Subject: Mapping drones for the river and land survey offices

Dear design office,

We buy for eleven regional survey offices. From next spring we will tender for an electric VTOL fixed-wing mapping drone. The crews map river valleys from forest tracks, where there is no runway. We expect to call off 150 aircraft a year for four years. Bids above EUR 16,000 per aircraft, with battery but without camera, will not be considered.

Each aircraft must carry up to 1.9 kg of payload and never exceed 15 kg at take-off, where our operating permit ends. At a mission mass of 12.5 kg it should fly for 3.3 hours. It must use the battery we already stock: 44.4 V, 30 Ah, 5.1 kg, 100 x 200 x 115 mm. That leaves about 400 W in cruise.

Our standard camera looks straight down. Its case is 100 x 74 mm and 42 mm high, with four M3 threads on 76 x 56 mm in its underside. The lens barrel is 58 mm across and reaches 38 mm below the case.

The span may be 2.8 m at most. Packed for the van, no piece may be longer than 1.6 m. Two people should rig it in ten minutes, with one hand key at most. The depots must be able to move any part that comes off for packing from one aircraft to another without fitting work, because spares are bought under the same contract.

We fly in dry weather from -10 to +40 °C, in wind up to 40 km/h. The structure must carry battery and full payload through a 3.8 g pull-up.

Please tell us plainly where your proposal falls short of any of this.

Kind regards,
Joint Purchasing, Survey Offices

# The design

**What the flight asks for**

1. **Loads.** At 15 kg each of four lift rotors carries 15 x 9.81 / 4 = 37 N in hover. I size them for 63 N, a margin of 1.7 for gusts and control. At 3.8 g the battery presses with 190 N and the payload with 71 N. For landing I assume 2 g on two legs, 147 N each.

2. **Cruise.** The wing area is about 0.57 m². At 12.5 kg and a lift coefficient of 0.7 the speed is √(2 x 123 / (1.225 x 0.57 x 0.7)) = 22 m/s, or 81 km/h, which still makes headway against 40 km/h. If 60% of 400 W becomes thrust power, drag may be 11 N, a glide ratio of about 11. Whether booms, legs and stopped rotors allow that isn't shown: the drag has to be worked out, then measured in flight.

**Hovering without spoiling the cruise**

3. **Four fixed lift rotors and one pusher.** Tilting the front rotors would save the pusher's motor, propeller and controller, 0.52 kg. It would add two pivots and actuators that must hold 63 N, and a hover propeller would have to serve in cruise. A tail-sitter would stand tall in the wind on a forest track. I accept the dead mass of the lift drives.

4. **Rotor places.** The rotors stand 796 mm apart across and 786 mm along. The rear 406 mm propellers clear the wing's trailing edge by only 17 mm, so the booms can't be much shorter. Ideal hover power at 15 kg is about 400 W per rotor. At 60% efficiency the four draw 2.6 kW, or 60 A.

**Skins that the price allows**

5. **Formed ASA, not carbon laminate.** Laminate would be lighter and stiffer. But each aircraft has 17 shells, 2,550 a year, and hand lay-up would eat the price. I vacuum-form ASA: 0.8 mm on wings and tail, 1.3 mm on the fuselage, 0.9 mm on the booms. Solid cedar control surfaces avoid eight more skins.

6. **Foam lattice in the wing.** Thin ASA buckles, so routed rigid foam is bonded to both skins, with cells up to 36 mm wide. The wire lanes leave wider strips of lower skin bare, up to 66 mm where one runs into the cells.

7. **Heat.** Between 20 and -10 °C a metre of ASA shrinks about 3 mm and carbon hardly at all. Spar and sleeves are therefore bonded at the root rib and slide in the other ribs. Plywood webs and boom tubes are bonded along the ASA and can't slide, so the stress in those glue lines must be calculated.

**Wings that come off and still carry 3.8 g**

8. **Joiners.** A carbon tube 19.85 mm outside and 16 mm inside runs 400 mm to each side of the centre; a 9.7 mm tube behind it takes the twist. At 15 kg and 3.8 g the root moment is about 250 N x 0.51 m = 130 N m, and 130,000 / 444 mm³ gives 290 MPa. Beyond the joiner the 16 x 14 mm spar would see about 400 MPa if the skins gave no help. Both need a proof load.

9. **Locks and wires.** A thumb screw drops into a grooved stud at each root. A 13W6 connector mates as the wing slides on. Its six 70 A contacts serve the three phases of two motors.

**Lift units that a depot can swap**

10. **The tube is the structure.** An aluminium tube, 32 mm with a 1 mm wall, carries the boom; the formed shells are fairings. Full thrust 370 mm ahead of the front screw gives 23 N m, and 50 MPa beside the 14.5 mm bolt hole before stress concentration. Both booms use the same pieces.

11. **Two M5 thumb screws, 133 mm apart.** They pass through bushes in a 24 mm plywood rib. The 24 mm flanges stop the boom from rolling.

12. **Motor mounts.** Each is one aluminium piece, bonded and pinned in the tube. Its 9 mm arm sees 63 N x 42 mm, about 6.5 MPa.

13. **Controllers stay in the fuselage.** At 36 x 18 mm they don't fit the tube's 30 mm bore. They sit beside the battery, above two air inlets.

**Standing on a forest track**

14. **Two legs and the fin.** An 8 mm carbon rod in each leg carries the landing load into the boom. The ventral fin is the third foot, which saves a leg. The legs rake forward, so the balance point lies 145 mm behind the front edge of their feet. Raked aft they would leave only 68 mm, and the aircraft could tip forward on a steep slope. In return the fin takes more of a 2 g landing, 294 x 125 / 914 = 40 N. The pusher's propeller clears flat ground by 32 mm; ruts and stones may call for a longer fin and legs.

**Balance, power and control**

15. **A box hung from the wing tubes.** Two plywood walls hang battery, camera and avionics from the joiners' sleeves, so most of their load bypasses the skin. I estimate the balance point at y = 453, against the rotor centre at 450, to be checked by weighing.

16. **Current.** Five motors at full thrust take 4 x 36 + 40 = 184 A for seconds. The battery plug bears 110 A steadily and 300 A at peak, and the board 190 A. Its 6 A to spare rest on estimates, so the autopilot must cap the total. Only the buyer can say what current the battery gives.

17. **Control surfaces.** A 0.74 N m servo acts through a 13 mm arm on an 18 mm horn lever, so an aileron gets 1.0 N m. At 27 m/s it needs less than 446 Pa x 0.50 x 0.046 x 0.046 = 0.47 N m.

18. **Pusher.** It is rated at 1.0 N m, with 1.8 at peak. Its 60 N of thrust goes through an aluminium plug into a phenolic sleeve, which keeps motor heat from the ASA.

**Making**

- Shells and four seam strips: ASA sheet, formed and trimmed. The shapes need draft and seams on parting planes.
- Ribs, frames, walls and trays: laser-cut plywood with tabs and slots. The thick boom rib is routed and drilled.
- Leg blocks, boom seats, tail blocks, controller tub, covers: printed; whether injection moulds pay over 600 sets in four years is still to be costed.
- Mounts, bushes, studs and nut blocks: turned, then milled or drilled where needed.
- Bought: motors, propellers, controllers, servos, carbon tubes, connectors, latches, avionics.

**Assembly and service**

1. Build ribs, tubes, leads and foam into the lower wing skins, then close them. Bond all sleeves on one jig so that wings interchange.
2. Build the plywood box with the lift controllers, bond it into the port half, and close the fuselage.
3. Fit blocks, wires and mounts to the boom tubes, then shells and legs.
4. Fit board, battery socket and avionics through the hatches.
5. In the field: joiners, wings, tail panels, two plugs per boom, boom screws, battery.

With the battery out, the lift controllers and the power board leave through the front hatch. The camera drops out through the belly on its plate.

**Check against the brief**

- Take-off mass, 15 kg with 1.9 kg payload: missed. I estimate 13.4 kg with the 0.42 kg camera but without cables, so full payload gives 14.9 kg plus cables. Before release the frame must lose the cables' mass less 0.1 kg: laminate for fuselage and wings has to be weighed and costed.
- 3.3 h at 12.5 kg: missed. The aircraft doesn't get down to that mass with battery and camera. If the drag allows 400 W there, 13.4 kg takes about 400 x (13.4 / 12.5)^1.5 = 444 W, which gives 3.0 h before hover and the cables' mass are counted. Laminate can't save the missing 0.9 kg plus the cables' mass: the skins of fuselage and wings weigh only (0.62 m² x 1.3 mm + 0.95 m² x 0.8 mm) x 1.07 g/cm³ = 1.7 kg, and it would spare perhaps half. Even at 12.5 kg only 1,332 - 3.3 x 400 = 12 Wh would remain for hover, so would the buyer accept less than 3 h?
- Span 2.8 m: met, 2.50 m.
- Longest packed piece 1.6 m: met, 1.43 m over pitot tube and pusher shaft.
- Battery and camera interfaces: met in size. The 100 mm battery has 106 mm between the walls, the 58 mm barrel a 60 mm hole, and the screws stand on 76 x 56 mm. The battery's current and plug are open.
- 3.8 g: to be tested, above all joiner and outer spar.
- Wind 40 km/h: met in cruise by calculation; hover to be tested.
- One hand key: met. Only the tail rods' set screws need it, if the propellers stay on. Ten minutes: to be tested.
- Interchange: to be tested with parts from several aircraft.
- -10 to +40 °C: to be tested. The fuselage is vented, not sealed, so it suits dry weather only.
- EUR 16,000: not costed, which must be done before we bid. Formed skins, cedar surfaces, laser-cut plywood and common boom pieces serve it; laminate would work against it.
- 150 a year: not shown. Forming must give about ten shells a working day; hours for printing and bonding are still to be added up.

Weak spots, all still open: the frame's mass; the 17 mm propeller gap, until boom bending and tolerances are worked out; and no hover after a lift motor fails. I therefore set the autopilot to start all five motors only by radio; the arming button alone turns none. Nobody may then be inside a circle still to be worked out from hover height and wind, at landing too.

Open points, not yet in the model below:
- No release without them: the circle for start and landing, and a frame light enough for 15 kg with full payload.
- For the buyer to answer before release: the shorter flight, and the battery's current and plug.

design.py (build123d, millimetres) builds the pieces and their assembly, and ends with product, the parts list, where each made piece names the folder of its shop programs. Its other words: bodies: what moves as one, the first standing still; joins: how the copies of a body hold; joints: a tree, each at 0 in the pose drawn; stops: copies that meet at the end of a range; loops: pins that close a linkage; cables: drawn only; order: each copy with the way it comes from, and how far; show: about six seconds of the product at work; yearly: how many are made in a year; spec: the ratings, loads, sizes and flows of such a product; drives: what moves each axis; tools: tool points with their payload; balances: it walks, flies, swims or balances. Part 1 of 4:

FILE: design.py
"""An electric quadplane for mapping. x runs along the port wing, y aft from the nose, z up from the floor."""

from collections import namedtuple
from functools import cache
from math import atan, atan2, cos, degrees, hypot, radians, sin, sqrt, tan

from build123d import *


SKIN, HULL_WALL, BOOM_WALL = 0.8, 1.3, 0.9
BOND, SEAM, PLY = 0.1, 0.6, 3  # glue line, gap round hatches, plywood
PARTING = 0.08  # of a formed half from the parting plane, for the glue
PLAY = 0.2  # in laser-cut, routed and printed holes

# Fuselage: y, half width, top, bottom, fullness (2 is an ellipse)
HULL = [(2, 13, 165, 139, 2), (6, 23.5, 173.5, 131, 2.05), (15, 38, 186.5, 121, 2.1), (35, 55.5, 204.5, 108.5, 2.1),
        (60, 68, 219.5, 99.5, 2.1), (100, 80.5, 237.5, 91.5, 2.1), (150, 90.5, 252.5, 86, 2.1), (220, 99, 266.5, 82.5, 2.1),
        (300, 103.5, 275, 81, 2.1), (380, 105, 279, 81.5, 2.1), (450, 104, 280, 84, 2.1), (520, 101, 279.5, 89, 2.1),
        (600, 95, 277.5, 97, 2.1), (680, 86.5, 275, 108, 2.1), (750, 77, 272.5, 119.5, 2.1), (820, 67, 270, 132.5, 2.1),
        (900, 55.5, 267.5, 148, 2.1), (980, 45.5, 265, 163, 2.05), (1050, 38, 263.5, 176, 2.05), (1150, 30, 261.5, 194, 2),
        (1215, 26.3, 260.4, 205.5, 2), (1242, 25.2, 260.1, 209.3, 2), (1260, 25, 260, 210, 2)]
NOSE_Y, NOSE_Z, PITOT_DROOP = HULL[0][0], 152, 10
TAIL_END, THRUST_Z = HULL[-1][0], 235
WINDOW_Y, WINDOW_D = 505, 64  # camera opening in the belly hatch
FENCE_X, FENCE_Y, FENCE_FOOT, FENCE_PEAK, FENCE_HALF = 100, 456, 246.2, 256.5, 33  # a low fence on each wing shoulder
SLIT_CUTTER, SLIT_Z = 100, 288  # the sawn slit that it stands in
INLET, INLET_Z = (70, 7), 109  # cooling air comes in low on each side, and leaves round the lens and through the tub
SEAM_STRIP, STRIP_WALL, NOSE_STRIP = 20, 1, 8  # width and wall of the strips behind the seams; depth of those in leading edges
SEAM_STRIPS = {"Front keel strip": (59, 415, -1), "Rear keel strip": (849, 1040, -1), "Front roof strip": (315, 561, 1), "Rear roof strip": (849, 1075, 1)}
FIN_STRIP, FIN_STRIP_LENGTH = Pos(0, 1203, 34) * Rot(136, 0, 0), 190
TAIL_STRIPS = {"Tail inner strip": (48, 148), "Tail outer strip": (152, 265)}
ANTENNA_Y, ANTENNA_Z, ANTENNA_DROOP = 776, 208, 48
RECEIVER_Y, RECEIVER_Z, PEDESTAL_D = 578, 298, 38
RECEIVER_ROOF = [(-57, 17.5), (-37, 20.5), (-17, 20), (-10, 22), (0, 21.8), (19, 20)]  # y and z of the creases across its lid
PEDESTAL_SCREWS, RECEIVER_LEAD, PEDESTAL_SEAT, ANCHOR_Z = [(-10, -5), (10, -5)], (8, 9), 282, 268

# Hatches: the plane that each sits on, its length and the place of its latch
Hatch = namedtuple("Hatch", "base length knob")
FRONT_HATCH = Hatch(Pos(0, 64, 190) * Rot(9.5, 0, 0), 253, 279)
REAR_HATCH = Hatch(Pos(0, 654, 235), 189, 815)
BELLY_HATCH = Hatch(Pos(0, WINDOW_Y + 67, 108) * Rot(180, 0, 0), 134, None)  # screwed on under the camera
HATCH_CORNER = 10  # at the rear of the upper hatches
BELLY_SEAM, BELLY_CORNER, BELLY_SCREW_PITCH, LUG, LUG_CROWN = 1, 3, 120, (24, 28, 6), 125
RIM, RIM_PLY, TONGUE_WIDTH, TONGUE_REACH = 10, 2, 30, 9
GASKET, GASKET_ROOM = 3, 2  # foam, squeezed by a third
BOLT_D, BOLT_REACH, BOLT_DROP, BOLT_TRAVEL = 2.5, 34, 3.5, 8

# Sections: fractions of the chord, from the nose to where the flank runs straight to the trailing edge
WING_UPPER = [(0, 0), (0.0125, 0.021), (0.05, 0.046), (0.1, 0.065), (0.2, 0.086), (0.3, 0.094), (0.4, 0.0935), (0.5, 0.086), (0.6, 0.0735), (0.72, 0.0535)]
WING_LOWER = [(0, 0), (0.0125, 0.014), (0.05, 0.025), (0.1, 0.0305), (0.2, 0.032), (0.3, 0.0288)]
SYMMETRIC = [(0, 0), (0.0125, 0.0155), (0.05, 0.029), (0.1, 0.038), (0.18, 0.0455), (0.26, 0.0475), (0.34, 0.045)]
LAND, LIP = 4, 1  # flat of the trailing edge where the skins are bonded, and the trimmed edge along the nose

# Panels: rows of span, leading edge, trailing edge, rise and thickness factor; the flap's ends, chord and horn
Row = namedtuple("Row", "span nose tail rise thick", defaults=(0, 1))
Panel = namedtuple("Panel", "place upper lower rows flap flap_chord horn")
WING_ROOT, WING_DIHEDRAL, WING_INCIDENCE = (108, 349, 223), 0.85, 1.3
TAIL_ROOT, TAIL_DIHEDRAL = (33, 1034, 250), 31
WING = Panel(Pos(WING_ROOT) * Rot(0, -WING_DIHEDRAL, 0) * Rot(-WING_INCIDENCE, 0, 0), WING_UPPER, WING_LOWER,
             [Row(0, 0, 281), Row(1032, 75, 257), Row(1044, 76.1, 256.7, 0.5), Row(1057, 78, 256.5, 2), Row(1077, 84, 256, 6.5, 0.97), Row(1097, 98, 256, 14, 0.9),
              Row(1112, 116, 256, 22.5, 0.8), Row(1124, 137, 256, 30.5, 0.7), Row(1134, 162, 256, 38, 0.55),
              Row(1140, 186, 255.5, 43, 0.35), Row(1142, 205, 255, 44.7, 0.15)], (518, 1019), 46, 700)
TAIL = Panel(Pos(TAIL_ROOT) * Rot(0, -TAIL_DIHEDRAL, 0), SYMMETRIC, SYMMETRIC,
             [Row(0, 1, 206), Row(266, 99, 238), Row(291, 111, 241), Row(311, 128, 243.5, 0, 0.92), Row(324, 147, 245, 0, 0.75),
              Row(333, 173, 246, 0, 0.5), Row(337, 202, 246.5, 0, 0.15)], (24, 284), 44, 100)  # ruddervators of even chord
SHOULDER_RIM, WING_FAIRING, TAIL_FAIRING = 2.8, (48, 12, 12), (20, 34, 8)  # depth, flare above and below
BLENDS = (8, 12, 5)  # into the hull: fin, wing shoulder, tail shoulder
ROOT_GAP, FLAP_GAP, HINGE_GAP, HINGE_BEVEL = 0.5, 1.5, 0.6, 32
AILERON_UP, AILERON_DOWN, RUDDER_UP, RUDDER_DOWN = 22, 28, 28, 20

# Fin and legs: height, leading edge, trailing edge, thickness factor
FIN = [(225, 1015, 1241, 1), (160, 1063, 1246, 1), (100, 1122, 1252, 1.15), (50, 1173, 1257, 1.4), (22, 1205, 1257, 1.7)]
FIN_SHOE = [(22 - BOND, 1205, 1257, 1.7), (12, 1217, 1255, 1.8), (4, 1229, 1251, 2), (0, 1237, 1246, 2)]
LEG = [(192, 326, 415, 2.1), (150, 322, 401, 2), (80, 315, 378, 2), (12, 308, 356, 2.2)]  # raked forward, against tipping
FOOT = [(12, 308, 356, 2.2), (5, 307, 352, 2.2), (0, 310, 346, 2)]
LEG_WALL, LEG_FLOOR, LEG_ROD_D, LEG_ROD_FOOT, LEG_ROD_RAKE, LEG_ROD_LENGTH = 1.2, 8, 8, (324, 5), -11, 208
LEG_BLOCK_LENGTH, LEG_BLOCK_WIRE_X, LEG_BLOCK_WIRE_D = 24, 11.3, 9

# Booms: distance from the middle, half width, height above and below the axis, fullness above
BOOM_X, BOOM_Y, BOOM_Z, ROTOR_ARM = 398, 450, 198, 393
PAD = [(433.5, 6, 4, 4, 2), (430, 16, 9, 7.5, 2.2), (420, 28.5, 13, 10, 2.6), (405, 36.5, 14.5, 12, 2.8), (390, 38.5, 15, 13, 2.8),
       (375, 35, 15.7, 14.7, 2.6), (360, 27, 16.7, 16.4, 2.3), (345, 20.3, 17.1, 17.1, 2), (335, 18.1, 17.1, 17.1, 2), (325, 17.3, 17.1, 17.1, 2), (315, 17.1, 17.1, 17.1, 2)]
SADDLE = [(-165, 17.1, 17.1, 17.1, 2), (-140, 17.3, 17.8, 17.1, 2.05), (-115, 18, 21.5, 17.1, 2.2), (-90, 19, 27.5, 17.1, 2.3), (-60, 19, 30, 17.1, 2.3),
          (0, 19, 30, 17.1, 2.3), (70, 19, 30, 17.1, 2.3), (130, 19, 29, 17.1, 2.3), (160, 18.6, 25, 17.1, 2.2), (185, 17.7, 19.5, 17.1, 2.1),
          (210, 17.2, 17.4, 17.1, 2.03), (235, 17.1, 17.1, 17.1, 2)]
DISH, MOTOR_HOLE, PAD_HOLE = [(29, 8.5), (40, 16)], 60, 34
TUBE_D, TUBE_WALL, TUBE_HALF = 32, 1, 345
BOOM_SCREWS, BOOM_WIRE_Y, BOOM_WIRE_OPENING = (427, 560), 398, (28, 24)
WIRE_BUSH_D, WIRE_BUSH_BORE, WIRE_BUSH_FLANGE, WIRE_BUSH_LENGTH = 16, 14, 18, 4
NUT_BLOCK_D, NUT_BLOCK_LENGTH, NUT_BLOCK_FLAT, NUT_BLOCK_WIRE_D, NUT_BLOCK_WIRE_Z = 29.8, 12, 12.5, 18, -4
BUSH_D, BUSH_BORE, BUSH_FLANGE, BUSH_PILOT, BUSH_PILOT_LENGTH, PILOT_PLAY = 8, 5.5, 24, 14, 4.5, 0.5
BUSHES = [(4, 37.5), (5.5, 24)]  # flange thickness and height over the seat, front and rear; they keep the screws' heads off the skin
SEAT_Z = TUBE_D / 2 + 1.5  # where the flanges bear, over the boom's axis
MOUNT_TOP, MOUNT_ARM, MOUNT_NOSE, MOUNT_FILLET, MOUNT_D, MOUNT_COLLAR = 3, 9, 16, 2, 31, 6
MOUNT_SPIGOT, MOUNT_BORE, MOUNT_PIN_D, MOUNT_PIN_AT, MOUNT_SHAFT_HOLE, MOUNT_WIRE_D, MOUNT_WIRE_AT = 24, 25, 3, 12, 11, 9, 7.8

# Motors and propellers
LIFT_D, LIFT_BOLTS, LIFT_HEIGHT, PROP_BOLTS, SPARE_BOLTS = 56, 25, 34, 12, 18
PROP_R, HUB_D, HUB_HEIGHT, CLAMP_PLATE = 203, 21, 8, 2.4  # 16 inch
BLADE = [(8.2, 13, 0, 6.5), (25, 19, 13, 5.5), (45, 28, 19, 4.7), (65, 35, 18, 4.2), (85, 38, 15.5, 3.8), (105, 37, 13, 3.4), (125, 34, 11, 3),
         (145, 30, 9.5, 2.6), (165, 25.5, 8.3, 2.2), (184, 20, 7.4, 1.7), (PROP_R, 11, 6.6, 1)]  # radius, chord, pitch angle, thickness
PUSHER_D, PUSHER_LENGTH, PUSHER_BOLTS, PUSHER_HUB = 49, 64, 30, 12
SLEEVE_D, SLEEVE_LENGTH, SLEEVE_PROUD = 47.2, 25, 0.5  # lines the end of the tail cone
CUP_D, CUP_DEPTH, CUP_LIP, CUP_BORE, CUP_SCREW_Y = 43, 12.5, 1.5, 20, 1252
PUSHER_WIRE_Y, PUSHER_WIRE_ANGLE = 1222, 110  # where the phase wires leave the cone, from the top to starboard

# Joiners, spars and locks
MAIN_JOINER, REAR_JOINER = (452, 232.3, 20), (520, 229, 10)  # y, z, bore of its sleeves, which are 2 larger outside
JOINER_PLAY, JOINER_LENGTH, JOINER_STOP, SLEEVE_REACH = (0.15, 0.3), 800, 5, 298  # the play is ground off the main and the rear joiner
SPAR_D, SPAR_ROOT, SPAR_TIP, SPAR_LENGTH = 16, (126, 9.6), (143, 6.1), 1026
WING_RIBS = {"Wing root rib": 1.5, "Wing middle rib": 516.5, "Wing tip rib": 1020.5}
TAIL_RIBS = {"Tail root rib": 1.5, "Tail inner rib": 46, "Tail middle rib": 150, "Tail tip rib": 285.5}
BOOM_RIB, BOOM_RIB_NOSE, SHOULDER_RIB = 24, 63, 6
TAIL_SPAR_ROOT, TAIL_SPAR_SWEEP, TAIL_SPAR_LENGTH = 57, 13.8, 295
WING_PLUG, WING_LOCK, TAIL_PLUG, TAIL_LOCK = (53, 0.8), (71, 15), (100, 0), (71, -1.2)  # y and z on the root face
D_SUB_FLANGE, D_SUB_SCREWS, D_SUB_BACK, D_SUB_CUPS = (12.5, 69.3, 1.1), 63.5, (10.7, 57.7, 4.6), (7, 52, 7)  # D-sub shell size C, IEC 60807
D_SUB_PLUG, D_SUB_SOCKET, D_SUB_PINS = (9.2, 56.2, 6), (7.9, 54.8, 6.2), (9.5, 16.4, 23.3)  # mated, their flanges stand 6.8 apart
PLUG_PLATE, TAIL_PLUG_D = (10, 90), 8
STUD_D, STUD_LENGTH, STUD_THREAD, STUD_GROOVE, LOCK_AT, LOCK_SCREW = 6, 14.5, 13, (4, 3.4), 8, 10
STUD_SLOT, STUD_RELIEF, STUD_FLANGE = (1.5, 1.2), (3, 2), (10, 1.2)
SOCKET_D, SOCKET_LENGTH, SOCKET_SPIGOT, SOCKET_BORE = 14, 13, 10, 6.5
TAIL_RODS, TAIL_ROD_D, TAIL_ROD_IN, TAIL_ROD_OUT, TAIL_SCREW_X = (49, 131), 6, 26, 52, 22
TAIL_BLOCKS, TAIL_DUCT = [(1076, 1113), (1158, 1172)], (216, 24)

# Wing cores: ends, cells along the span, and bands of cells (front edge at both ends, rear edge at both ends, cells across)
Core = namedtuple("Core", "ends along bands")
CORES = {"inner": Core((3.1, 277.8), 3, [((138.5, 143), (161, 161), 1), ((181.5, 181.5), (227, 221), 2)]),
         "middle": Core((302.4, 514.9), 2, [((31, 46), (119, 122), 3), ((144, 147), (219.5, 215), 2)]),
         "outer": Core((518.1, 1018.9), 5, [((46.5, 83), (122, 131), 2), ((147, 155.5), (215, 204), 2)])}
CORE_WEB, CORE_CORNER, CORE_PLAY = 4, 6.2, 0.35
# Lanes in their undersides: span and y of both ends, width, height
WIRE_LANES = [((-10, 53), (58, 53), 59, 20.5), ((-10, 60), (290, 60), 45, 20.5), ((290, 61), (545, 84), 14, 14), ((533, 76), (604, 160), 14, 8),
              ((592, 174), (719, 171), 53, 9.7)]
ROOT_POCKET = ((-10, 44), (20, 44), 108, 40)  # right through, for the plug and the lock

# Servo bay, in the plane of the lower skin, from the horn's hinge point
SERVO_Y, SERVO_Z, SERVO_CASE, SERVO_X, SERVO_LUGS = -44, 5, (28.5, 30, 10), -19, 36
SERVO_OFFSET, SERVO_ARM, HORN_DROP, HORN_THICK, BALL_X = -7, 13, 7, 2, 4
HORN_FOOT, HORN_ROOT, HORN_RAKE, HORN_SLOT = (10, 26), 2.5, 7.5, (20, HORN_THICK + BOND)
BAY, BAY_X, COVER, COVER_THICK, SERVO_FRAME = (46, 44), -13, (62, 50), 1.2, 5
BAY_Y = SERVO_Y + SERVO_OFFSET
COVER_SCREWS = [(BAY_X + side * 27, BAY_Y + y) for side in (-1, 1) for y in (-13, 17)]

# Plywood chassis and what it carries
BOX_HALF, BOX_FRONT, BOX_REAR, BOX_FLOOR, TAB = 53, 146, 680, 104, 20
TRAY_Z, TRAY_TABS, STRAPS, WALL_TOP = 109, (180, 270, 400), (205, 293), 214
BATTERY, BATTERY_Y = (100, 200, 115), BOX_FRONT + 100
CAMERA_Z, CAMERA_BOLTS, CAMERA_PLATE = 135, (76, 56), (100, 102)
RAIL, RAIL_TAB, RAIL_BOLTS, TEE_NUT_D = (14, 6), 10, (80, 92), 4.2
DECK_Z, DECK_FRONT, DECK_TABS = 186, 572, (595, 660)
NOSE_FRAME_Y, FRONT_FRAME_Y, POWER_FRAME_Y, REAR_FRAME_Y, CONE_FRAME_Y = 55, 309, 420, 647, 844.5
POWER_TABS, FRAME_RING = (135, 190), 9
REAR_BOX = (140, 205)
BOARD, BOARD_Z, BOARD_HOLES, BOARD_THICK, BOARD_CORNER, SPACER = (96, 96), 162, (86, 86), 1.6, 3, 6
BOARD_PLUGS = {"battery": (3, -40, 0), "sense": (-16, -40, 180), "pusher": (14, 10, -90),  # x, y, angle
               "port upper": (-36, -2, -90), "port lower": (-36, 22, -90), "starboard upper": (36, -2, -90), "starboard lower": (36, 22, -90),
               "payload": (-22.5, 40, 0), "servos": (-2.5, 40, 0), "autopilot": (17.5, 40, 0)}
BATTERY_PLUG_Z, QS8, QS8_SCREWS, BATTERY_PADS, BATTERY_HOLE = 253, (36, 17), 46, 14, 5
LIFT_ESC, LIFT_ESC_Y, LIFT_ESC_Z, LIFT_ESC_SCREWS = (36, 66, 18), 249, (146, 186), 50  # on the side walls, beside the battery
PUSHER_ESC, PUSHER_ESC_EARS, PUSHER_ESC_EAR = (36, 70, 17), [(13, 40), (-13, -40)], 2
TUB = Pos(0, 722, 114.7) * Rot(9.5, 0, 0)  # on the keel: the pusher's controller hangs in the airstream
TUB_OPENING, TUB_RECESS, TUB_WALL, TUB_LAP, TUB_SEAT, TUB_SLOT, TUB_SLOT_Y = (120, 4.5), (44, 116, 16), 2, 11, 13, (24, 11), 51.5
MR60, XT60, BULLET, SERVO_PLUG = (21, 8.5, 26), (16, 8.2, 24), (5, 20), (9, 4, 22)  # mated pairs that lie in the leads

MIN, MID, MAX = Align.MIN, Align.CENTER, Align.MAX
UP, DOWN = (MID, MID, MIN), (MID, MID, MAX)


# ---------------------------------------------------------------- places

def other(place):
    """The starboard place that answers to a port one."""
    p = Plane(place)
    return Plane((-p.origin.X, p.origin.Y, p.origin.Z), (p.x_dir.X, -p.x_dir.Y, -p.x_dir.Z), (-p.z_dir.X, p.z_dir.Y, p.z_dir.Z)).location


def both(*places):
    """The port places, then the starboard ones."""
    return [*places, *map(other, places)]


def at(place, *point):
    return (place * Pos(*point)).position


def across(x):
    """The section plane at x: sketch axes are y and z."""
    return Plane.YZ.offset(x)


def station(y):
    """The section plane at y: sketch axes are x and z, and it looks forward."""
    return Plane.XZ.offset(-y)


OUTBOARD, AFT, FORWARD, FLIP = Rot(0, 90, 0), Rot(-90, 0, 0), Rot(90, 0, 0), Rot(180, 0, 0)  # turn a piece's z along +x, +y, -y or -z


def hit(body, start, way):
    """The point and the outward normal where a ray first meets a body."""
    return min(body.find_intersection_points(Axis(start, way)), key=lambda found: (found[0] - Vector(start)).length)


def handed(part, side):
    """A port piece as it is (side 1), or its starboard twin (side -1)."""
    return part if side > 0 else part.mirror(Plane.YZ)


# ---------------------------------------------------------------- lofted bodies

def oval(y, half, middle, above, below, full_above, full_below):
    """A superelliptic section across the y axis."""
    points = []
    for k in range(24):
        c, s = cos(radians(225 + 15 * k)), sin(radians(225 + 15 * k))
        high, n = (above, full_above) if s > 0 else (below, full_below)
        r = (abs(c) ** n + abs(s) ** n) ** (-1 / n)
        points.append(Vector(half * r * c, y, middle + high * r * s))
    return Wire([Edge.make_spline(points, periodic=True, parameters=list(range(25)))])


def inset(rows, k, column, wall):
    """How far a wall reaches in along one column of a table whose first column is the length."""
    a, b = rows[max(k - 1, 0)], rows[min(k + 1, len(rows) - 1)]
    return wall * hypot(1, (b[column] - a[column]) / (b[0] - a[0]))


def hull_sections(wall):
    sections = []
    for k, (y, half, top, bottom, n) in enumerate(HULL):
        half, top, bottom = half - inset(HULL, k, 1, wall), top - inset(HULL, k, 2, wall), bottom + inset(HULL, k, 3, wall)
        sections.append(oval(y, half, (top + bottom) / 2, (top - bottom) / 2, (top - bottom) / 2, n, n))
    return sections


@cache
def hull(wall=0):
    """The fuselage's body, or the room inside a wall."""
    return Solid.make_loft(hull_sections(wall))


def flank(curve, row, side, grow=0, land=LAND, stretch=1, lip=0):
    """One side of an aerofoil in the plane x = span, offset by grow: the curve from the nose, and the end of the straight behind it."""
    chord = row.tail - land - row.nose
    base = [Vector(0, f * chord, h * chord * row.thick) for f, h in curve] + [Vector(0, chord, 0)]
    ways = [Vector(0, 0, 1), *((b - a).normalized() + (c - b).normalized() for a, b, c in zip(base, base[1:], base[2:-1])), *[base[-1] - base[-2]] * 2]
    ways = [way.normalized() for way in ways]
    points = [Vector(row.span, row.nose + p.Y - grow * w.Z, row.rise + side * (p.Z + grow * w.Y * stretch)) for p, w in zip(base, ways)]
    points[0] += Vector(0, 0, side * min(lip, abs(points[1].Z - row.rise) / 2))
    steps = [sqrt(f) for f, _ in curve]
    ends = [Vector(0, 0, points[1].Z - points[0].Z) / steps[1], Vector(0, 1, side * ways[-1].Z / ways[-1].Y) * 2 * steps[-1] * chord]
    return Edge.make_spline(points[:-1], ends, parameters=steps, scale=False), points[-1]


def chain(*points):
    return [Edge.make_line(a, b) for a, b in zip(points, points[1:])]


def aerofoil(upper, lower, row, grow, land=0):
    """A closed section, grown all round, with a round trailing edge."""
    (top, top_end), (bottom, bottom_end) = flank(upper, row, 1, grow, land), flank(lower, row, -1, grow, land)
    tip = Edge.make_three_point_arc(top_end, (row.span, row.tail - land + grow, row.rise), bottom_end)
    return Wire([top, *chain(top @ 1, top_end), tip, *chain(bottom_end, bottom @ 1), bottom])


def strut(rows, grow):
    """A streamlined upright body through rows of height, leading edge, trailing edge and thickness."""
    return Solid.make_loft([aerofoil(SYMMETRIC, SYMMETRIC, Row(z, nose, tail, 0, thick), grow).rotate(Axis.Y, -90) for z, nose, tail, thick in rows])


def row_at(panel, span):
    """A panel's section between two of its rows."""
    a, b = next(pair for pair in zip(panel.rows, panel.rows[1:]) if span <= pair[1].span)
    return Row(*(p + (q - p) * (span - a.span) / (b.span - a.span) for p, q in zip(a, b)))


def shoulder_row(panel, span):
    root = panel.rows[0]
    return Row(span, root.nose + 1.2, root.tail - 3, 0, 0.95)


def shoulder(panel, wall, depth, *flares):
    """The fairing that a panel meets: its root section with a rounded rim, flaring toward the hull above and below."""
    r, sections = SHOULDER_RIM - wall, []
    for back in [*(SHOULDER_RIM - r * cos(radians(angle)) for angle in (0, 35, 55, 78)), depth]:
        above, below = (0.3 + (sqrt(max(r ** 2 - (SHOULDER_RIM - back) ** 2, 0)) if SHOULDER_RIM - back > r * sin(flare)
                               else r / cos(flare) + (back - SHOULDER_RIM) * tan(flare)) for flare in map(radians, flares))
        row = shoulder_row(panel, -ROOT_GAP - back)._replace(rise=(above - below) / 2)
        sections.append(aerofoil(panel.upper, panel.lower, row, (above + below) / 2).moved(panel.place))
    return Solid.make_loft(sections, ruled=True)


def fin(wall):
    """The fin's body, or the room inside a wall."""
    return strut([(z, nose + 0.45 * wall, *rest) for z, nose, *rest in FIN], 1.8 - wall)


def faired(bare, wall):
    """A hull with the port shoulders and the fin blended in."""
    with BuildPart() as body:
        add(bare)
        for fairing, radius in zip((fin(wall), shoulder(WING, wall, *WING_FAIRING), shoulder(TAIL, wall, *TAIL_FAIRING)), BLENDS):
            add(fairing)
            fillet(body.edges(Select.NEW), radius + wall)
    return body.part


@cache
def fuselage_body(wall=0):
    """The port side of the fuselage, or the room inside a wall."""
    return split(faired(hull(wall), wall), across(PARTING), mode=Mode.PRIVATE)


def boom_rows(rows, wall):
    """Sections along a boom, whose parting plane is z = 0."""
    return [oval(y, half - inset(rows, k, 1, wall) if half > 17.1 or y < -400 else half - wall, 0,
                 above - wall, below - wall, n, n if abs(y) > PAD[-1][0] else 2) for k, (y, half, above, below, n) in enumerate(rows)]


@cache
def wing_seat(grow):
    """The wing's section over the boom, in the boom's frame."""
    row = row_at(WING, BOOM_SPAN)
    section = aerofoil(WING_UPPER, WING_LOWER, row._replace(nose=row.nose - 1.5), grow).moved(Pos(-BOOM_SPAN - 30, 0, 0))
    return Solid.extrude(Face(section), (60, 0, 0)).moved(BOOM.inverse() * BOOM_RIB_PLACE)


@cache
def boom_body(wall=0):
    """A boom with its two dished pads and its saddle, or the room inside a wall."""
    pad = [(-arm, *sizes) for arm, *sizes in PAD]
    pad[0] = (pad[0][0] + wall, *pad[0][1:])
    front, middle = boom_rows(pad, wall), boom_rows(SADDLE, wall)
    rear = [section.moved(Pos(0, -2 * row[0], 0)) for section, row in zip(front, pad)][::-1]
    lofts = [Solid.make_loft(front), Solid.make_loft([front[-1], middle[0]], True), Solid.make_loft(middle),
             Solid.make_loft([middle[-1], rear[0]], True), Solid.make_loft(rear)]
    with BuildPart() as body:
        add(lofts[0].fuse(*lofts[1:], glue=True))
        add(wing_seat(SKIN + 0.5 + wall), mode=Mode.SUBTRACT)
        (inner, floor), (outer, rim) = DISH
        with Locations((0, -ROTOR_ARM, floor - 1.2 * wall), (0, ROTOR_ARM, floor - 1.2 * wall)):
            Cone(inner, outer + (outer - inner), 2 * (rim - floor), align=UP, mode=Mode.SUBTRACT)
    return body.part


BOOM = Pos(BOOM_X, BOOM_Y, BOOM_Z)
BOOM_SPAN = BOOM_X - WING_ROOT[0]
BOOM_RIB_PLACE = Pos(at(WING.place, BOOM_SPAN / cos(radians(WING_DIHEDRAL)), 0, 0)) * Rot(-WING_INCIDENCE, 0, 0)


# ---------------------------------------------------------------- fuselage shells

def along_x(joiner):
    """A joiner's axis, as a place on the centre plane whose z points to port."""
    return Pos(0, joiner[0], joiner[1]) * OUTBOARD


def root_spot(panel, spot, span=0):
    """A place on a panel's root face, with z pointing outboard and y aft."""
    return panel.place * Pos(span, *spot) * OUTBOARD


@cache
def on_hull(start, way):
    """A place on the fuselage's skin, with z pointing out of it."""
    point, normal = hit(hull(), start, way)
    return Plane(point, z_dir=normal).location


def antenna_place():
    return on_hull((200, ANTENNA_Y, ANTENNA_Z), (-1, 0, 0))


def on_cone(y, angle, radius):
    """So far from the thrust line, with z pointing away from it; the angle runs from the top to port."""
    return Pos(0, y, THRUST_Z) * Rot(0, angle, 0) * Pos(0, 0, radius)


def cup_screw(angle):
    return on_cone(CUP_SCREW_Y, angle, SLEEVE_D / 2)


def pusher_wires():
    """On the tail cone's skin, where the pusher's wires pass; drawn on the port side."""
    outside, axis = (on_cone(PUSHER_WIRE_Y, PUSHER_WIRE_ANGLE, radius).position for radius in (50, 0))
    return on_hull(tuple(outside), tuple(axis - outside))


def tail_screw(rod):
    """Where a set screw's tip bears on a tail rod."""
    height = TAIL_ROOT[2] + (TAIL_SCREW_X + 1.15 - TAIL_ROOT[0]) * tan(radians(TAIL_DIHEDRAL)) + TAIL_ROD_D / 2 / cos(radians(TAIL_DIHEDRAL))
    return Pos(TAIL_SCREW_X, TAIL_ROOT[1] + rod, height)


def fuselage_holes(side):
    """The drilled holes of one half, drawn on the port side: place (z out of the skin), diameter, depth."""
    holes = [(root_spot(panel, spot), STUD_FLANGE[0] + 0.5, 6) for panel, spot in ((WING, WING_LOCK), (TAIL, TAIL_LOCK))]
    holes += [(root_spot(TAIL, (rod, 0)), TAIL_ROD_D + PLAY, 8) for rod in TAIL_RODS]
    holes += [(root_spot(TAIL, TAIL_PLUG), TAIL_PLUG_D, 5)]
    holes += [(tail_screw(rod) * Pos(0, 0, 11), 5, 10) for rod in TAIL_RODS]
    holes += [(cup_screw(angle) * Pos(0, 0, 2), 6.2, 4) for angle in (45, 135)]  # the heads seat on the sleeve
    holes += [(Pos(abs(x), RECEIVER_Y + y, PEDESTAL_SEAT - 4), 3.4, 5) for x, y in PEDESTAL_SCREWS[:1]]
    if side > 0:
        holes += [(Pos(RECEIVER_LEAD[0], RECEIVER_Y + RECEIVER_LEAD[1], PEDESTAL_SEAT - 4), 6, 5), (antenna_place(), 6.5, 4)]
    else:
        holes += [(pusher_wires(), WIRE_BUSH_D, 5)]
    return holes


def hatch_side(hatch, margin=0):
    """An upper hatch seen along x, in the frame of its base plane."""
    with BuildSketch() as side:
        with Locations((-margin, -margin)):
            Rectangle(hatch.length + 2 * margin, 90, align=MIN)
        fillet(side.vertices().sort_by(Axis((0, 0, 0), (1, -1, 0)))[-1], HATCH_CORNER + margin)
    return side.sketch


def seen_along_x(place):
    """A place on the centre plane, for a sketch whose axes are y and z."""
    return Pos(place.position.Y, place.position.Z) * Rot(0, 0, place.orientation.X)


@cache
def fuselage_cuts():
    """What the router cuts from each half, seen along x: sketch axes are y and z."""
    with BuildSketch() as cuts:
        for hatch in (FRONT_HATCH, REAR_HATCH):
            add(hatch_side(hatch, SEAM).moved(seen_along_x(hatch.base)))
        with Locations(seen_along_x(TUB) * Pos(0, TUB_OPENING[1])):
            RectangleRounded(TUB_OPENING[0], 30, 10.2, align=(MID, MAX))
        with Locations((LIFT_ESC_Y, INLET_Z)):
            SlotOverall(*INLET)
        with Locations((WINDOW_Y, BELLY_HATCH.base.position.Z + BELLY_SEAM)):
            RectangleRounded(BELLY_HATCH.length + 2 * BELLY_SEAM, 40, BELLY_CORNER, align=(MID, MAX))
        for y, z, d in (MAIN_JOINER, REAR_JOINER):
            with Locations((y, z)):
                Circle((d + 2 + PLAY) / 2)
        plug = at(WING.place, 0, *WING_PLUG)
        with Locations((plug.Y, plug.Z)):
            RectangleRounded(D_SUB_FLANGE[1] + 1, D_SUB_FLANGE[0] + 1, 2, rotation=-WING_INCIDENCE)
    return cuts.sketch


@cache
def fuselage_shell():
    outside, room = fuselage_body(), fuselage_body(HULL_WALL)
    with BuildPart() as shell:
        add(outside)
        add(room, mode=Mode.SUBTRACT)
        with BuildSketch(across(-1)):
            add(fuselage_cuts())
        extrude(amount=120, mode=Mode.SUBTRACT)
        with Locations(Pos(FENCE_X, FENCE_Y, SLIT_Z) * OUTBOARD):
            Cylinder(SLIT_CUTTER / 2, PLY + PLAY, mode=Mode.SUBTRACT)
    return shell.part


def make_fuselage_half(side):
    with BuildPart() as half:
        add(fuselage_shell())
        for place, d, depth in fuselage_holes(side):
            with Locations(place * Pos(0, 0, 2)):
                Cylinder(d / 2, depth + 2, align=DOWN, mode=Mode.SUBTRACT)
    return handed(half.part, side)


def make_fence():
    with BuildPart() as fence:
        with BuildSketch(Plane.YZ):
            Polygon((-FENCE_HALF, FENCE_FOOT), (FENCE_HALF, FENCE_FOOT), (1, FENCE_PEAK), (-FENCE_HALF, FENCE_FOOT + 3), align=None)
            with Locations((0, SLIT_Z)):
                Circle(SLIT_CUTTER / 2 - PLAY, mode=Mode.INTERSECT)
        extrude(amount=PLY / 2, both=True)
    return fence.part


def make_seam_strip(name):
    """Bonded into the port half first, it guides the starboard half's edge and laps the seam"""
    front, rear, side = SEAM_STRIPS[name]
    with BuildPart() as strip:
        add(hull(HULL_WALL + BOND))
        with Locations((0, front, 200 + side * 75)):
            Box(SEAM_STRIP, rear - front, 150, align=(MID, MIN, MID), mode=Mode.INTERSECT)
        add(hull(HULL_WALL + BOND + STRIP_WALL), mode=Mode.SUBTRACT)
    return strip.part


def make_fin_strip():
    """Backs the seam in the fin's leading edge"""
    with BuildPart() as strip:
        add(fin(HULL_WALL + BOND).moved(FIN_STRIP.inverse()))
        Box(40, FIN_STRIP_LENGTH, 30, align=(MID, MIN, MIN), mode=Mode.INTERSECT)
    return strip.part


def make_controller_tub():
    """Closes the opening in the keel. The pusher's controller hangs on its two bosses, and the leads pass its slots"""
    (width, length, ceiling), floor = TUB_RECESS, Plane.XY.offset(-5)
    with BuildPart() as tub:
        with BuildSketch(floor):
            RectangleRounded(width + 2 * TUB_LAP, length + 2 * TUB_LAP, 8)
        extrude(amount=5 + ceiling)
        add(hull(HULL_WALL + BOND + TUB_WALL).moved(TUB.inverse()), mode=Mode.SUBTRACT)
        with BuildSketch(floor):
            RectangleRounded(width + 2 * TUB_WALL, length + 2 * TUB_WALL, 4 + TUB_WALL)
        extrude(amount=5 + ceiling + TUB_WALL)
        add(hull(HULL_WALL + 1.5 * BOND).moved(TUB.inverse()), mode=Mode.INTERSECT)
        with BuildSketch(floor):
            RectangleRounded(width, length, 4)
        extrude(amount=5 + ceiling, mode=Mode.SUBTRACT)
        with Locations(*[(x, -y, TUB_SEAT) for x, y in PUSHER_ESC_EARS]):
            Cylinder(4, ceiling - TUB_SEAT, align=UP)
            Cylinder(2, 10, align=UP, mode=Mode.SUBTRACT)  # heat-set insert M3
        with BuildSketch(Plane.XY.offset(ceiling)), GridLocations(0, 2 * TUB_SLOT_Y, 1, 2):
            RectangleRounded(*TUB_SLOT, 3)
        extrude(amount=TUB_WALL, mode=Mode.SUBTRACT)
    return tub.part


@cache
def hatch_body(hatch, wall=0, margin=0):
    """The fuselage beyond a hatch's base plane, in that plane's frame."""
    with BuildPart() as body:
        add(hull(wall).moved(hatch.base.inverse()))
        with Locations((0, -margin, -margin)):
            Box(220, hatch.length + 2 * margin, 90, align=(MID, MIN, MIN), mode=Mode.INTERSECT)
    return body.part


@cache
def latch_place(hatch):
    """Under the hatch's crown at the knob, with y along the crown."""
    a, b = (hit(hull(HULL_WALL), (0, hatch.knob + y, 400), (0, 0, -1))[0] for y in (-14, 20))
    return Pos(a + (b - a) * 14 / 34) * Rot(degrees(atan2(b.Z - a.Z, b.Y - a.Y)), 0, 0) * Pos(0, 0, -BOND)


def knob_slot(hatch):
    """Centre, length and width of the slot that the latch's knob slides in."""
    return at(hatch.base.inverse() * latch_place(hatch), 0, -BOLT_TRAVEL / 2, 1).Y, BOLT_TRAVEL + 7, 3.6


def make_hatch(hatch):
    y, length, width = knob_slot(hatch)
    with BuildPart() as cover:
        add(hatch_body(hatch))
        add(hatch_body(hatch, HULL_WALL, 3), mode=Mode.SUBTRACT)
        with BuildSketch(Plane.YZ), Locations((hatch.length - HATCH_CORNER, HATCH_CORNER)):
            Rectangle(2 * HATCH_CORNER, 2 * HATCH_CORNER, align=(MIN, MAX))
            Circle(HATCH_CORNER, mode=Mode.SUBTRACT)
        extrude(amount=110, both=True, mode=Mode.SUBTRACT)
        with BuildSketch(), Locations((0, y)):
            SlotOverall(length, width, rotation=90)
        extrude(amount=90, mode=Mode.SUBTRACT)
    return cover.part


def belly_screws():
    """On the belly hatch's skin, front and rear, with z pointing out of it and y to the nearer edge."""
    spots = [(way, hit(hull(), (0, WINDOW_Y + way * BELLY_SCREW_PITCH / 2, 0), (0, 0, 1))) for way in (-1, 1)]
    return [Plane(point, x_dir=(-way, 0, 0), z_dir=(0, normal.Y, normal.Z)).location for way, (point, normal) in spots]


def make_belly_hatch():
    with BuildPart() as cover:
        add(hatch_body(BELLY_HATCH))
        add(hatch_body(BELLY_HATCH, HULL_WALL, 3), mode=Mode.SUBTRACT)
        with Locations((0, BELLY_HATCH.length / 2, 0)):
            Cylinder(WINDOW_D / 2, 40, align=UP, mode=Mode.SUBTRACT)
        with Locations(*[BELLY_HATCH.base.inverse() * place for place in belly_screws()]):
            Cylinder(1.7, 8, mode=Mode.SUBTRACT)
    return cover.part


def make_belly_lug():
    """Bonded across the belly's seam at the edge of the opening, for one of the hatch's screws"""
    width, length, thick = LUG
    with BuildPart() as lug:
        with BuildSketch(Plane.XY.offset(-thick)), Locations((0, length / 2 - thick)):
            RectangleRounded(width, length, 4)
        extrude(amount=thick)
        with Locations(Pos(0, 0, -LUG_CROWN) * AFT):
            Cylinder(LUG_CROWN, 2 * length, rotation=(0, 0, 90), mode=Mode.INTERSECT)
        Cylinder(2, 2 * thick, mode=Mode.SUBTRACT)  # heat-set insert M3
    return lug.part


# ---------------------------------------------------------------- wing and tail skins

def sweep_angle(panel):
    """Of the trailing edge."""
    root, end = panel.rows[:2]
    return degrees(atan2(end.tail - root.tail, end.span))


def flank_slope(panel, side):
    """Of the straight flank, square to the trailing edge."""
    f, h = (panel.upper if side > 0 else panel.lower)[-1]
    return h / (1 - f) / cos(radians(sweep_angle(panel)))


def flank_height(panel, side, ahead):
    """Of the outer skin, so far ahead of the trailing edge."""
    return side * (flank_slope(panel, side) * (ahead - LAND) + SKIN + BOND / 2)


def edge_frame(panel):
    """On the trailing edge behind the horn, with x along that edge."""
    return Pos(panel.horn, row_at(panel, panel.horn).tail, 0) * Rot(0, 0, sweep_angle(panel))


def bay_frame(panel):
    """On the lower skin below the hinge, at the horn: servo, cover and linkage are the same from here on wing and tail."""
    return edge_frame(panel) * Pos(0, -panel.flap_chord, flank_height(panel, -1, panel.flap_chord)) * Rot(degrees(atan(flank_slope(panel, -1))), 0, 0)


def hinge_y(panel, span, ahead=0):
    return row_at(panel, span).tail - (panel.flap_chord + ahead) / cos(radians(sweep_angle(panel)))


def skin_section(panel, k, side):
    row, curve = panel.rows[k], panel.upper if side > 0 else panel.lower
    stretch = inset(panel.rows, k, 3, 1) if k > 1 else 1
    (inner, inner_end), (outer, outer_end) = flank(curve, row, side), flank(curve, row, side, SKIN, stretch=stretch, lip=LIP)
    edge = [inner_end, Vector(row.span, row.tail, row.rise), Vector(row.span, row.tail, outer_end.Z), outer_end]
    return Wire([inner, *chain(inner @ 1, *edge, outer @ 1), outer, *chain(outer @ 0, Vector(row.span, row.nose - SKIN, row.rise), inner @ 0)])


def panel_loft(sections):
    """Straight to the second section, then curved to the tip."""
    return Solid.make_loft(sections[:2], ruled=True).fuse(Solid.make_loft(sections[1:]), glue=True)


def pierces(panel, point, way, height):
    """Where a line meets a plane at that height over the panel's chord plane, in the panel's plan."""
    line = Axis(point, way).located(panel.place.inverse())
    spot = line.position + line.direction * (height - line.position.Z) / line.direction.Z
    return spot.X, spot.Y


def skin_height(panel, side, span, y):
    curve, end = flank(panel.upper if side > 0 else panel.lower, row_at(panel, span), side, SKIN)
    line = Wire([curve, *chain(curve @ 1, end)])
    return line.intersect(station(y)).vertices()[0].Z


def skin_cuts(panel, side):
    """What the router cuts from a skin, in plan."""
    inner, outer = panel.flap
    with BuildSketch() as cuts:
        Polygon((inner, hinge_y(panel, inner, HINGE_GAP / 2)), (outer, hinge_y(panel, outer, HINGE_GAP / 2)), (outer, 300), (inner, 300), align=None)
        if side > 0:
            with Locations((LOCK_AT, (WING_LOCK if panel is WING else TAIL_LOCK)[0])):
                Circle(1.8)
        else:
            bay = at(bay_frame(panel), BAY_X, BAY_Y, 0)
            with Locations((bay.X, bay.Y)):
                RectangleRounded(*BAY, 3, rotation=sweep_angle(panel))
            with Locations(*[(p.X, p.Y) for p in (at(bay_frame(panel), x, y, 0.4) for x, y in COVER_SCREWS)]):
                Circle(1.6)
        if panel is WING:
            *screws, wires = [pierces(WING, (BOOM_X, y, 0), (0, 0, 1), skin_height(WING, side, BOOM_SPAN, y - WING_ROOT[1])) for y in (*BOOM_SCREWS, BOOM_WIRE_Y)]
            with Locations(*screws):
                Circle((BUSH_D if side > 0 else BUSH_FLANGE) / 2 + PLAY)
            if side < 0:
                with Locations(wires):
                    RectangleRounded(*BOOM_WIRE_OPENING, 2)
    return cuts.sketch


@cache
def skin(panel_name, side):
    panel = PANELS[panel_name]
    with BuildPart() as sheet:
        add(panel_loft([skin_section(panel, k, side) for k in range(len(panel.rows))]))
        with BuildSketch(Plane.XY.offset(-20)):
            add(skin_cuts(panel, side))
        extrude(amount=60, mode=Mode.SUBTRACT)
    return sheet.part


PANELS = {"wing": WING, "tail": TAIL}


def make_skin(panel_name, face, side):
    """The upper (face 1) or lower (face -1) skin of a wing or tail panel."""
    return handed(skin(panel_name, face), side)


def flap_section(panel):
    """A control surface across its hinge, in the trailing edge's frame: top front, round the trailing edge, bottom front."""
    front = panel.flap_chord - HINGE_GAP / 2
    top = flank_height(panel, 1, front)
    back = (top - flank_height(panel, -1, front)) * tan(radians(HINGE_BEVEL)) / (1 + flank_slope(panel, -1) * tan(radians(HINGE_BEVEL)))
    return [(-front, top), (0, SKIN), (0, -SKIN), (back - front, flank_height(panel, -1, front - back))]


def flap_ends(panel):
    """Where a control surface's two ends cross its trailing edge."""
    return [(span + way * FLAP_GAP - panel.horn) / cos(radians(sweep_angle(panel))) for span, way in zip(panel.flap, (1, -1))]


def make_flap(panel_name, side):
    panel = PANELS[panel_name]
    with BuildPart() as flap:
        with BuildSketch(Plane.YZ):
            Polygon(*flap_section(panel)[::-1], align=None)
        extrude(amount=400, both=True)
        for x, keep in zip(flap_ends(panel), (Keep.TOP, Keep.BOTTOM)):
            split(bisect_by=Plane(Pos(x, 0, 0) * Rot(0, 0, -sweep_angle(panel)) * OUTBOARD), keep=keep)
        with BuildSketch(Plane(horn_slot(panel))):
            SlotOverall(*HORN_SLOT, rotation=90)
        extrude(amount=-10, mode=Mode.SUBTRACT)
    return handed(flap.part, side)


def horn_slot(panel):
    """On the floor of the slot that takes the horn's foot; it lies parallel to the upper face."""
    corner = at(edge_frame(panel).inverse() * bay_frame(panel), 0, HORN_FOOT[1], HORN_ROOT)
    return Pos(corner) * Rot(-degrees(atan(flank_slope(panel, 1))), 0, 0) * Pos(0, (HORN_FOOT[0] - HORN_FOOT[1]) / 2, BOND)


# ---------------------------------------------------------------- booms and legs

LEG_ROD = Pos(0, LEG_ROD_FOOT[0] - BOOM_Y, LEG_ROD_FOOT[1] - BOOM_Z) * Rot(LEG_ROD_RAKE, 0, 0)  # in the boom's frame


def on_leg_rod(z):
    """On the rod's axis, so far over the boom's."""
    return LEG_ROD * Pos(0, 0, (z - LEG_ROD.position.Z) / cos(radians(LEG_ROD_RAKE)))


def boom_cuts(face):
    """What the router cuts from a boom's upper or lower shell, in plan."""
    with BuildSketch() as cuts:
        with Locations((0, -ROTOR_ARM), (0, ROTOR_ARM)):
            Circle((MOTOR_HOLE if face > 0 else PAD_HOLE) / 2)
        if face > 0:
            with Locations(*[(0, y - BOOM_Y) for y in BOOM_SCREWS]):
                Circle(BUSH_FLANGE / 2 + 0.5)
            with Locations((0, BOOM_WIRE_Y - BOOM_Y)):
                Circle(WIRE_BUSH_FLANGE / 2 + 0.5)
        else:
            with Locations((0, on_leg_rod(-TUBE_D / 2).position.Y)):
                Circle(LEG_ROD_D / 2 + 1)
    return cuts.sketch

def make_boom_shell(face):
    """A fairing: each shell is bonded along the tube, which carries the loads."""
    with BuildPart() as shell:
        add(boom_body())
        add(boom_body(BOOM_WALL), mode=Mode.SUBTRACT)
        split(bisect_by=Plane.XY.offset(face * PARTING), keep=Keep.TOP if face > 0 else Keep.BOTTOM)
        with BuildSketch():
            add(boom_cuts(face))
        extrude(amount=face * 40, mode=Mode.SUBTRACT)
    return shell.part


def leg_rod_hole():
    return Solid.make_cylinder((LEG_ROD_D + PLAY) / 2, 60).moved(Pos(0, BOOM_Y, BOOM_Z) * LEG_ROD)


def make_leg():
    top, *middle, sole = LEG
    floor = (sole[0] + LEG_FLOOR, sole[1] + 1, sole[2] + 2.5, sole[3])
    with BuildPart() as leg:
        add(strut(LEG, LEG_WALL + 0.4))
        add(strut([(top[0] + 1, *top[1:]), *middle, floor], 0.4), mode=Mode.SUBTRACT)
        with BuildSketch(station(315)), Locations((0, BOOM_Z)):
            Ellipse(SADDLE[5][1] + 2 * BOND, SADDLE[5][3] + BOND)
        extrude(amount=-120, mode=Mode.SUBTRACT)
        add(leg_rod_hole(), mode=Mode.SUBTRACT)
    return leg.part


def make_foot():
    with BuildPart() as foot:
        add(strut(FOOT, LEG_WALL + 0.4))
        add(leg_rod_hole(), mode=Mode.SUBTRACT)
    return foot.part


def make_fin_shoe():
    z, nose, tail, thick = FIN_SHOE[0]
    with BuildPart() as shoe:
        add(strut(FIN_SHOE, 1.8))
        add(strut([(z + 8, nose + 2, tail - 6, thick), (z, nose + 2, tail - 6, thick)], 0.3))
    return shoe.part


def make_nose_cap():
    """Closes the nose and carries the pitot tube; z points forward."""
    rim = HULL[0][1] - 0.5
    with BuildPart() as cap:
        with BuildSketch(Plane.XZ):
            with BuildLine():
                RadiusArc((rim, 0.5), (6.5, 1.7), -45)
                Polyline((6.5, 1.7), (0, 1.7), (0, -12), (8, -12), (8.8, -11), (8.8, 0), (rim, 0), (rim, 0.5))
            make_face()
        revolve(axis=Axis.Z)
        with Locations(Rot(PITOT_DROOP, 0, 0)):
            Cylinder(3.1, 40, mode=Mode.SUBTRACT)
            with Locations((0, 0, 0.2)):
                Cylinder(6.2, 5, align=UP, mode=Mode.SUBTRACT)
    return cap.part


# ---------------------------------------------------------------- ribs, spars and locks

def rib_outline(panel, row, end, grow=-BOND):
    """An aerofoil inside the skins, cut off square at y = end: sketch axes are y and z."""
    (top, top_end), (bottom, bottom_end) = (flank(curve, row._replace(span=0), side, grow) for curve, side in ((panel.upper, 1), (panel.lower, -1)))
    ends = [a + (b - a) * (end - a.Y) / (b.Y - a.Y) for a, b in ((top @ 1, top_end), (bottom @ 1, bottom_end))]
    return Plane.YZ.to_local_coords(Face(Wire([top, *chain(top @ 1, *ends, bottom @ 1), bottom])))


SPAR_WAY = Vector(WING.flap[1], SPAR_TIP[0] - SPAR_ROOT[0], SPAR_TIP[1] - SPAR_ROOT[1])
SPAR = WING.place * Plane((0, *SPAR_ROOT), z_dir=SPAR_WAY).location
TAIL_SPAR = TAIL.place * Pos(0, TAIL_SPAR_ROOT, 0) * Rot(0, 0, TAIL_SPAR_SWEEP) * OUTBOARD


def tube_holes(place, tubes, play=PLAY):
    """Where tubes (place, diameter) pass the rib that stands at a place: y, z and the hole's radius."""
    holes = []
    for tube, d in tubes:
        line = Axis(place.inverse() * tube)
        spot = line.position - line.direction * line.position.X / line.direction.X
        holes.append((spot.Y, spot.Z, (d + play) / 2))
    return holes


def sleeves(span):
    return [(along_x(joiner), joiner[2] + 2) for joiner in (MAIN_JOINER, REAR_JOINER) if span < SLEEVE_REACH]


def core_end(panel, span):
    """Just ahead of the web."""
    return hinge_y(panel, span, HINGE_GAP / 2 + PLY + 0.4)


def make_rib(panel, span):
    row = row_at(panel, span + PLY / 2)
    in_flap = panel.flap[0] < span < panel.flap[1]
    end = core_end(panel, span) if in_flap else row.tail - (18 if panel is WING else 26)
    with BuildPart() as rib:
        with BuildSketch(Plane.YZ):
            add(rib_outline(panel, row, end))
            if panel is WING:
                holes = tube_holes(WING.place * Pos(span, 0, 0), [(SPAR, SPAR_D + BOND), *sleeves(span)])
            else:
                with Locations((TAIL_SPAR_ROOT + span * tan(radians(TAIL_SPAR_SWEEP)), 0)):  # long for the spar's sweep
                    SlotCenterToCenter(0.9, TAIL_ROD_D + PLAY, mode=Mode.SUBTRACT)
                holes = [(y, 0, (TAIL_ROD_D + BOND) / 2) for y in TAIL_RODS if span < TAIL_ROD_OUT]
                holes += [(*TAIL_PLUG, TAIL_PLUG_D / 2)] * (span < TAIL_ROD_OUT)
            if span < PLY:
                holes.append((*(WING_LOCK if panel is WING else TAIL_LOCK), (SOCKET_SPIGOT + BOND) / 2))
            for y, z, r in holes:
                with Locations((y, z)):
                    Circle(r, mode=Mode.SUBTRACT)
            if panel is WING and span < PLY:
                with Locations(WING_PLUG):  # clears the plug's shell and the heads of the screws
                    RectangleRounded(D_SUB_SCREWS + 7.5, D_SUB_PLUG[0] + 0.6, 3, mode=Mode.SUBTRACT)
            elif panel is WING:  # cable way and lightening
                chord = row.tail - row.nose
                with Locations((row.nose + 0.19 * chord, 0.026 * chord)):
                    SlotOverall(0.19 * chord, 0.058 * chord, rotation=4, mode=Mode.SUBTRACT)
        extrude(amount=PLY / 2, both=True)
    return rib.part


def d_sub_window(shell):
    """For a connector's shell and its two screws: sketch axes are y and z."""
    with BuildSketch() as window, Locations(WING_PLUG):
        RectangleRounded(shell[1] + 0.4, shell[0] + 0.4, 2)
        SlotCenterToCenter(D_SUB_SCREWS, 3.4)
    return window.sketch


def make_plug_plate():
    """Doubles the root rib, and sets the plug's flange at its mating distance from the socket's."""
    front, rear = PLUG_PLATE
    with BuildPart() as plate:
        with BuildSketch(Plane.YZ):
            add(rib_outline(WING, row_at(WING, 2 * PLY), 200))
            with Locations((front, 0)):
                Rectangle(rear - front, 80, align=(MIN, MID), mode=Mode.INTERSECT)
            add(d_sub_window(D_SUB_PLUG), mode=Mode.SUBTRACT)
            with Locations(WING_LOCK):
                Circle(SOCKET_D / 2 + PLAY, mode=Mode.SUBTRACT)
        extrude(amount=PLY / 2, both=True)
    return plate.part


def boom_seat(k):
    """Where bush k bears on the boom."""
    return Pos(BOOM_X, BOOM_SCREWS[k], BOOM_Z + SEAT_Z)


def make_boom_rib():
    """Joins the boom's bushes to the spar and both sleeves; their flanges lie in its two notches."""
    row = row_at(WING, BOOM_SPAN + BOOM_RIB / 2)
    seats = [BOOM_RIB_PLACE.inverse() * boom_seat(k) for k in (0, 1)]
    with BuildPart() as rib:
        with BuildSketch(Plane.YZ):
            add(rib_outline(WING, row, row.tail - 34, -2 * BOND))
            with Locations((BOOM_RIB_NOSE, 0)):
                Rectangle(80, 80, align=(MAX, MID), mode=Mode.SUBTRACT)
            for seat, (flange, _) in zip(seats, BUSHES):
                with Locations(seen_along_x(seat) * Pos(0, flange + BOND)):
                    RectangleRounded(BUSH_FLANGE + 6.4, 20, 3.2, align=(MID, MAX), mode=Mode.SUBTRACT)
            for y, z, r in tube_holes(BOOM_RIB_PLACE, [(SPAR, SPAR_D + 0.5), *sleeves(BOOM_SPAN)]):
                with Locations((y, z)):
                    Circle(r, mode=Mode.SUBTRACT)
        extrude(amount=BOOM_RIB / 2, both=True)
        with Locations(*seats):
            Cylinder(BUSH_D / 2 + BOND / 2, 45, align=UP, mode=Mode.SUBTRACT)
    return rib.part


def core_frame():
    """On the cores' flat underside, below the root's nose."""
    (root, root_end), (_, tip_end) = (flank(WING_LOWER, row, -1, -BOND) for row in WING.rows[:2])
    aft = (root_end - root @ 1).normalized()
    up = (tip_end - root_end).cross(aft)
    return Plane(root_end - aft * WING.rows[0].tail + aft * LAND, aft.cross(up), up).location


CORE = core_frame()


def core_flanks(span):
    """The upper and the lower side of a core's section, each from the nose aft, in the cores' frame."""
    sides = [flank(curve, row_at(WING, span), side, -BOND) for curve, side in ((WING_UPPER, 1), (WING_LOWER, -1))]
    return [[edge.moved(CORE.inverse()) for edge in (curve, *chain(curve @ 1, end))] for curve, end in sides]


def core_plan(core):
    """The corners of a core, seen from above."""
    inner, outer = core.ends
    return [(inner, -5), (outer, -5), (outer, core_end(WING, outer) - 0.3), (inner, core_end(WING, inner) - 0.3)]


def core_cells(core):
    """The corners of each cell: front and rear at its inner end, rear and front at its outer end."""
    inner, outer = core.ends
    pitch, cells = (outer - inner - CORE_WEB) / core.along, []
    for front, rear, count in core.bands:
        def corner(x, k, web):
            a, b = (edge[0] + (edge[1] - edge[0]) * (x - inner) / (outer - inner) for edge in (front, rear))
            return x, a + k * (b - a + CORE_WEB) / count - web
        for n in range(core.along):
            x0, x1 = inner + CORE_WEB + n * pitch, inner + (n + 1) * pitch
            cells += [[corner(x0, k, 0), corner(x0, k + 1, CORE_WEB), corner(x1, k + 1, CORE_WEB), corner(x1, k, 0)] for k in range(count)]
    return cells


def core_lanes(core):
    """What is routed from below: a place on the ceiling at the lane's start, with x along it; length and width."""
    lanes = [(Vector(*start, height), Vector(*end, height), width) for start, end, width, height in (*WIRE_LANES, ROOT_POCKET)]
    for tube, d, reach in [(SPAR, SPAR_D, SPAR_LENGTH + 10), *[(sleeve * Pos(0, 0, WING_ROOT[0]), d, BOOM_SPAN) for sleeve, d in sleeves(0)]]:
        start, end = (at((WING.place * CORE).inverse() * tube, 0, 0, z) + (0, 0, d / 2 + CORE_PLAY) for z in (-10, reach))
        lanes.append((start, end, d + 2 * CORE_PLAY))
    return [(Plane(start, end - start, (end - start).cross(Vector(0, 0, 1).cross(end - start))).location, (end - start).length, width)
            for start, end, width in lanes if start.X < core.ends[1] - 20 and end.X > core.ends[0]]


def make_core(name, side):
    """A lattice of rigid foam, bonded to both skins: it keeps them from buckling and backs the leading edge's seam. Spar and sleeves slide in it."""
    core = CORES[name]
    with BuildPart() as foam:
        sections = [rib_outline(WING, row_at(WING, span), row_at(WING, span).tail - 30).moved(across(span).location) for span in (core.ends[0] - 2, core.ends[1] + 2)]
        add(Solid.make_loft([section.outer_wire().moved(CORE.inverse()) for section in sections], ruled=True))
        with BuildSketch(Plane.XY.offset(-5)):
            Polygon(*core_plan(core), align=None)
            with BuildSketch(mode=Mode.SUBTRACT) as cells:
                for corners in core_cells(core):
                    Polygon(*corners[::-1], align=None)
                fillet(cells.vertices(), CORE_CORNER)
        extrude(amount=50, mode=Mode.INTERSECT)
        for place, length, width in core_lanes(core):
            with BuildSketch(Plane(place)):
                RectangleRounded(length, width, CORE_CORNER, align=(MIN, MID))
            extrude(amount=-45, mode=Mode.SUBTRACT)
    return handed(foam.part, side)


def tail_strip_place(name):
    """Behind the tail's leading edge at a strip's inner end, with x along that edge and z forward."""
    inner, outer = (row_at(TAIL, span) for span in TAIL_STRIPS[name])
    return Pos(inner.span, inner.nose, 0) * Rot(0, 0, degrees(atan2(outer.nose - inner.nose, outer.span - inner.span))) * Pos(0, NOSE_STRIP, 0) * FORWARD


def make_tail_strip(name):
    """Backs the seam in a tail panel's leading edge, from rib to rib."""
    sections = [rib_outline(TAIL, row_at(TAIL, span), row_at(TAIL, span).tail - 30).moved(across(span).location) for span in TAIL_STRIPS[name]]
    with BuildPart() as strip:
        add(Solid.make_loft([section.outer_wire().moved(tail_strip_place(name).inverse()) for section in sections], ruled=True))
        split(bisect_by=Plane.XY)
    return strip.part


SHOULDER_FACE = -ROOT_GAP - HULL_WALL - BOND
SHOULDER_RIB_PLACE = WING.place * Pos(SHOULDER_FACE - SHOULDER_RIB / 2, 0, 0)


def make_shoulder_rib():
    row = shoulder_row(WING, 0)
    with BuildPart() as rib:
        with BuildSketch(Plane.YZ):
            add(rib_outline(WING, row._replace(tail=row.tail + LAND), 235, BOND))
            for y, z, r in [*tube_holes(SHOULDER_RIB_PLACE, sleeves(0)), (*WING_LOCK, 2.25)]:
                with Locations((y, z)):
                    Circle(r, mode=Mode.SUBTRACT)
            add(d_sub_window(D_SUB_BACK), mode=Mode.SUBTRACT)
        extrude(amount=SHOULDER_RIB / 2, both=True)
    return rib.part


def make_joiner_stop(joiner):
    """A soft bung in a wing's sleeve: it keeps the joiner centred, and gives way if the hull is a little narrow."""
    with BuildPart() as stop:
        Cylinder((joiner[2] - BOND) / 2, JOINER_STOP, align=UP)
    return stop.part


def flap_middle(panel):
    return panel.place * edge_frame(panel) * Pos(sum(flap_ends(panel)) / 2 + panel.flap_chord * tan(radians(-sweep_angle(panel))), 0, 0)


def flap_length(panel):
    inner, outer = flap_ends(panel)
    return round(outer - inner)


def make_web(panel):
    """Closes a panel ahead of its control surface."""
    ahead = panel.flap_chord + HINGE_GAP / 2
    top, bottom = flank_height(panel, 1, ahead) - SKIN - BOND, flank_height(panel, -1, ahead) + SKIN + BOND
    with BuildPart() as web:
        with BuildSketch(station(-ahead)), Locations((0, (top + bottom) / 2)):
            Rectangle(flap_length(panel), top - bottom)
        extrude(amount=PLY)
    return web.part


def make_hinge_tape(panel):
    """Aramid tape, folded into the gap: one leg on the web, one on the control surface's bevel."""
    (front, top), web, thick = flap_section(panel)[0], -panel.flap_chord - HINGE_GAP / 2, 0.2
    fold, foot = (front + 0.3 * tan(radians(HINGE_BEVEL)), top - 0.3), (front + 5.5 * tan(radians(HINGE_BEVEL)), top - 5.5)
    with BuildPart() as tape:
        with BuildSketch(Plane.YZ):
            Polygon((web, foot[1]), (web + thick, foot[1]), (web + thick, fold[1] - thick), (fold[0] - thick / 2, fold[1] - thick),
                    (foot[0] - thick, foot[1]), foot, fold, (web, fold[1]), align=None)
        extrude(amount=flap_length(panel) / 2 - 3, both=True)
    return tape.part


def turned(*profile):
    """A body of revolution about z, from (radius, z) corners."""
    with BuildPart() as body:
        with BuildSketch(Plane.XZ):
            add(Face(Wire.make_polygon(profile)))
        revolve(axis=Axis.Z)
    return body.part
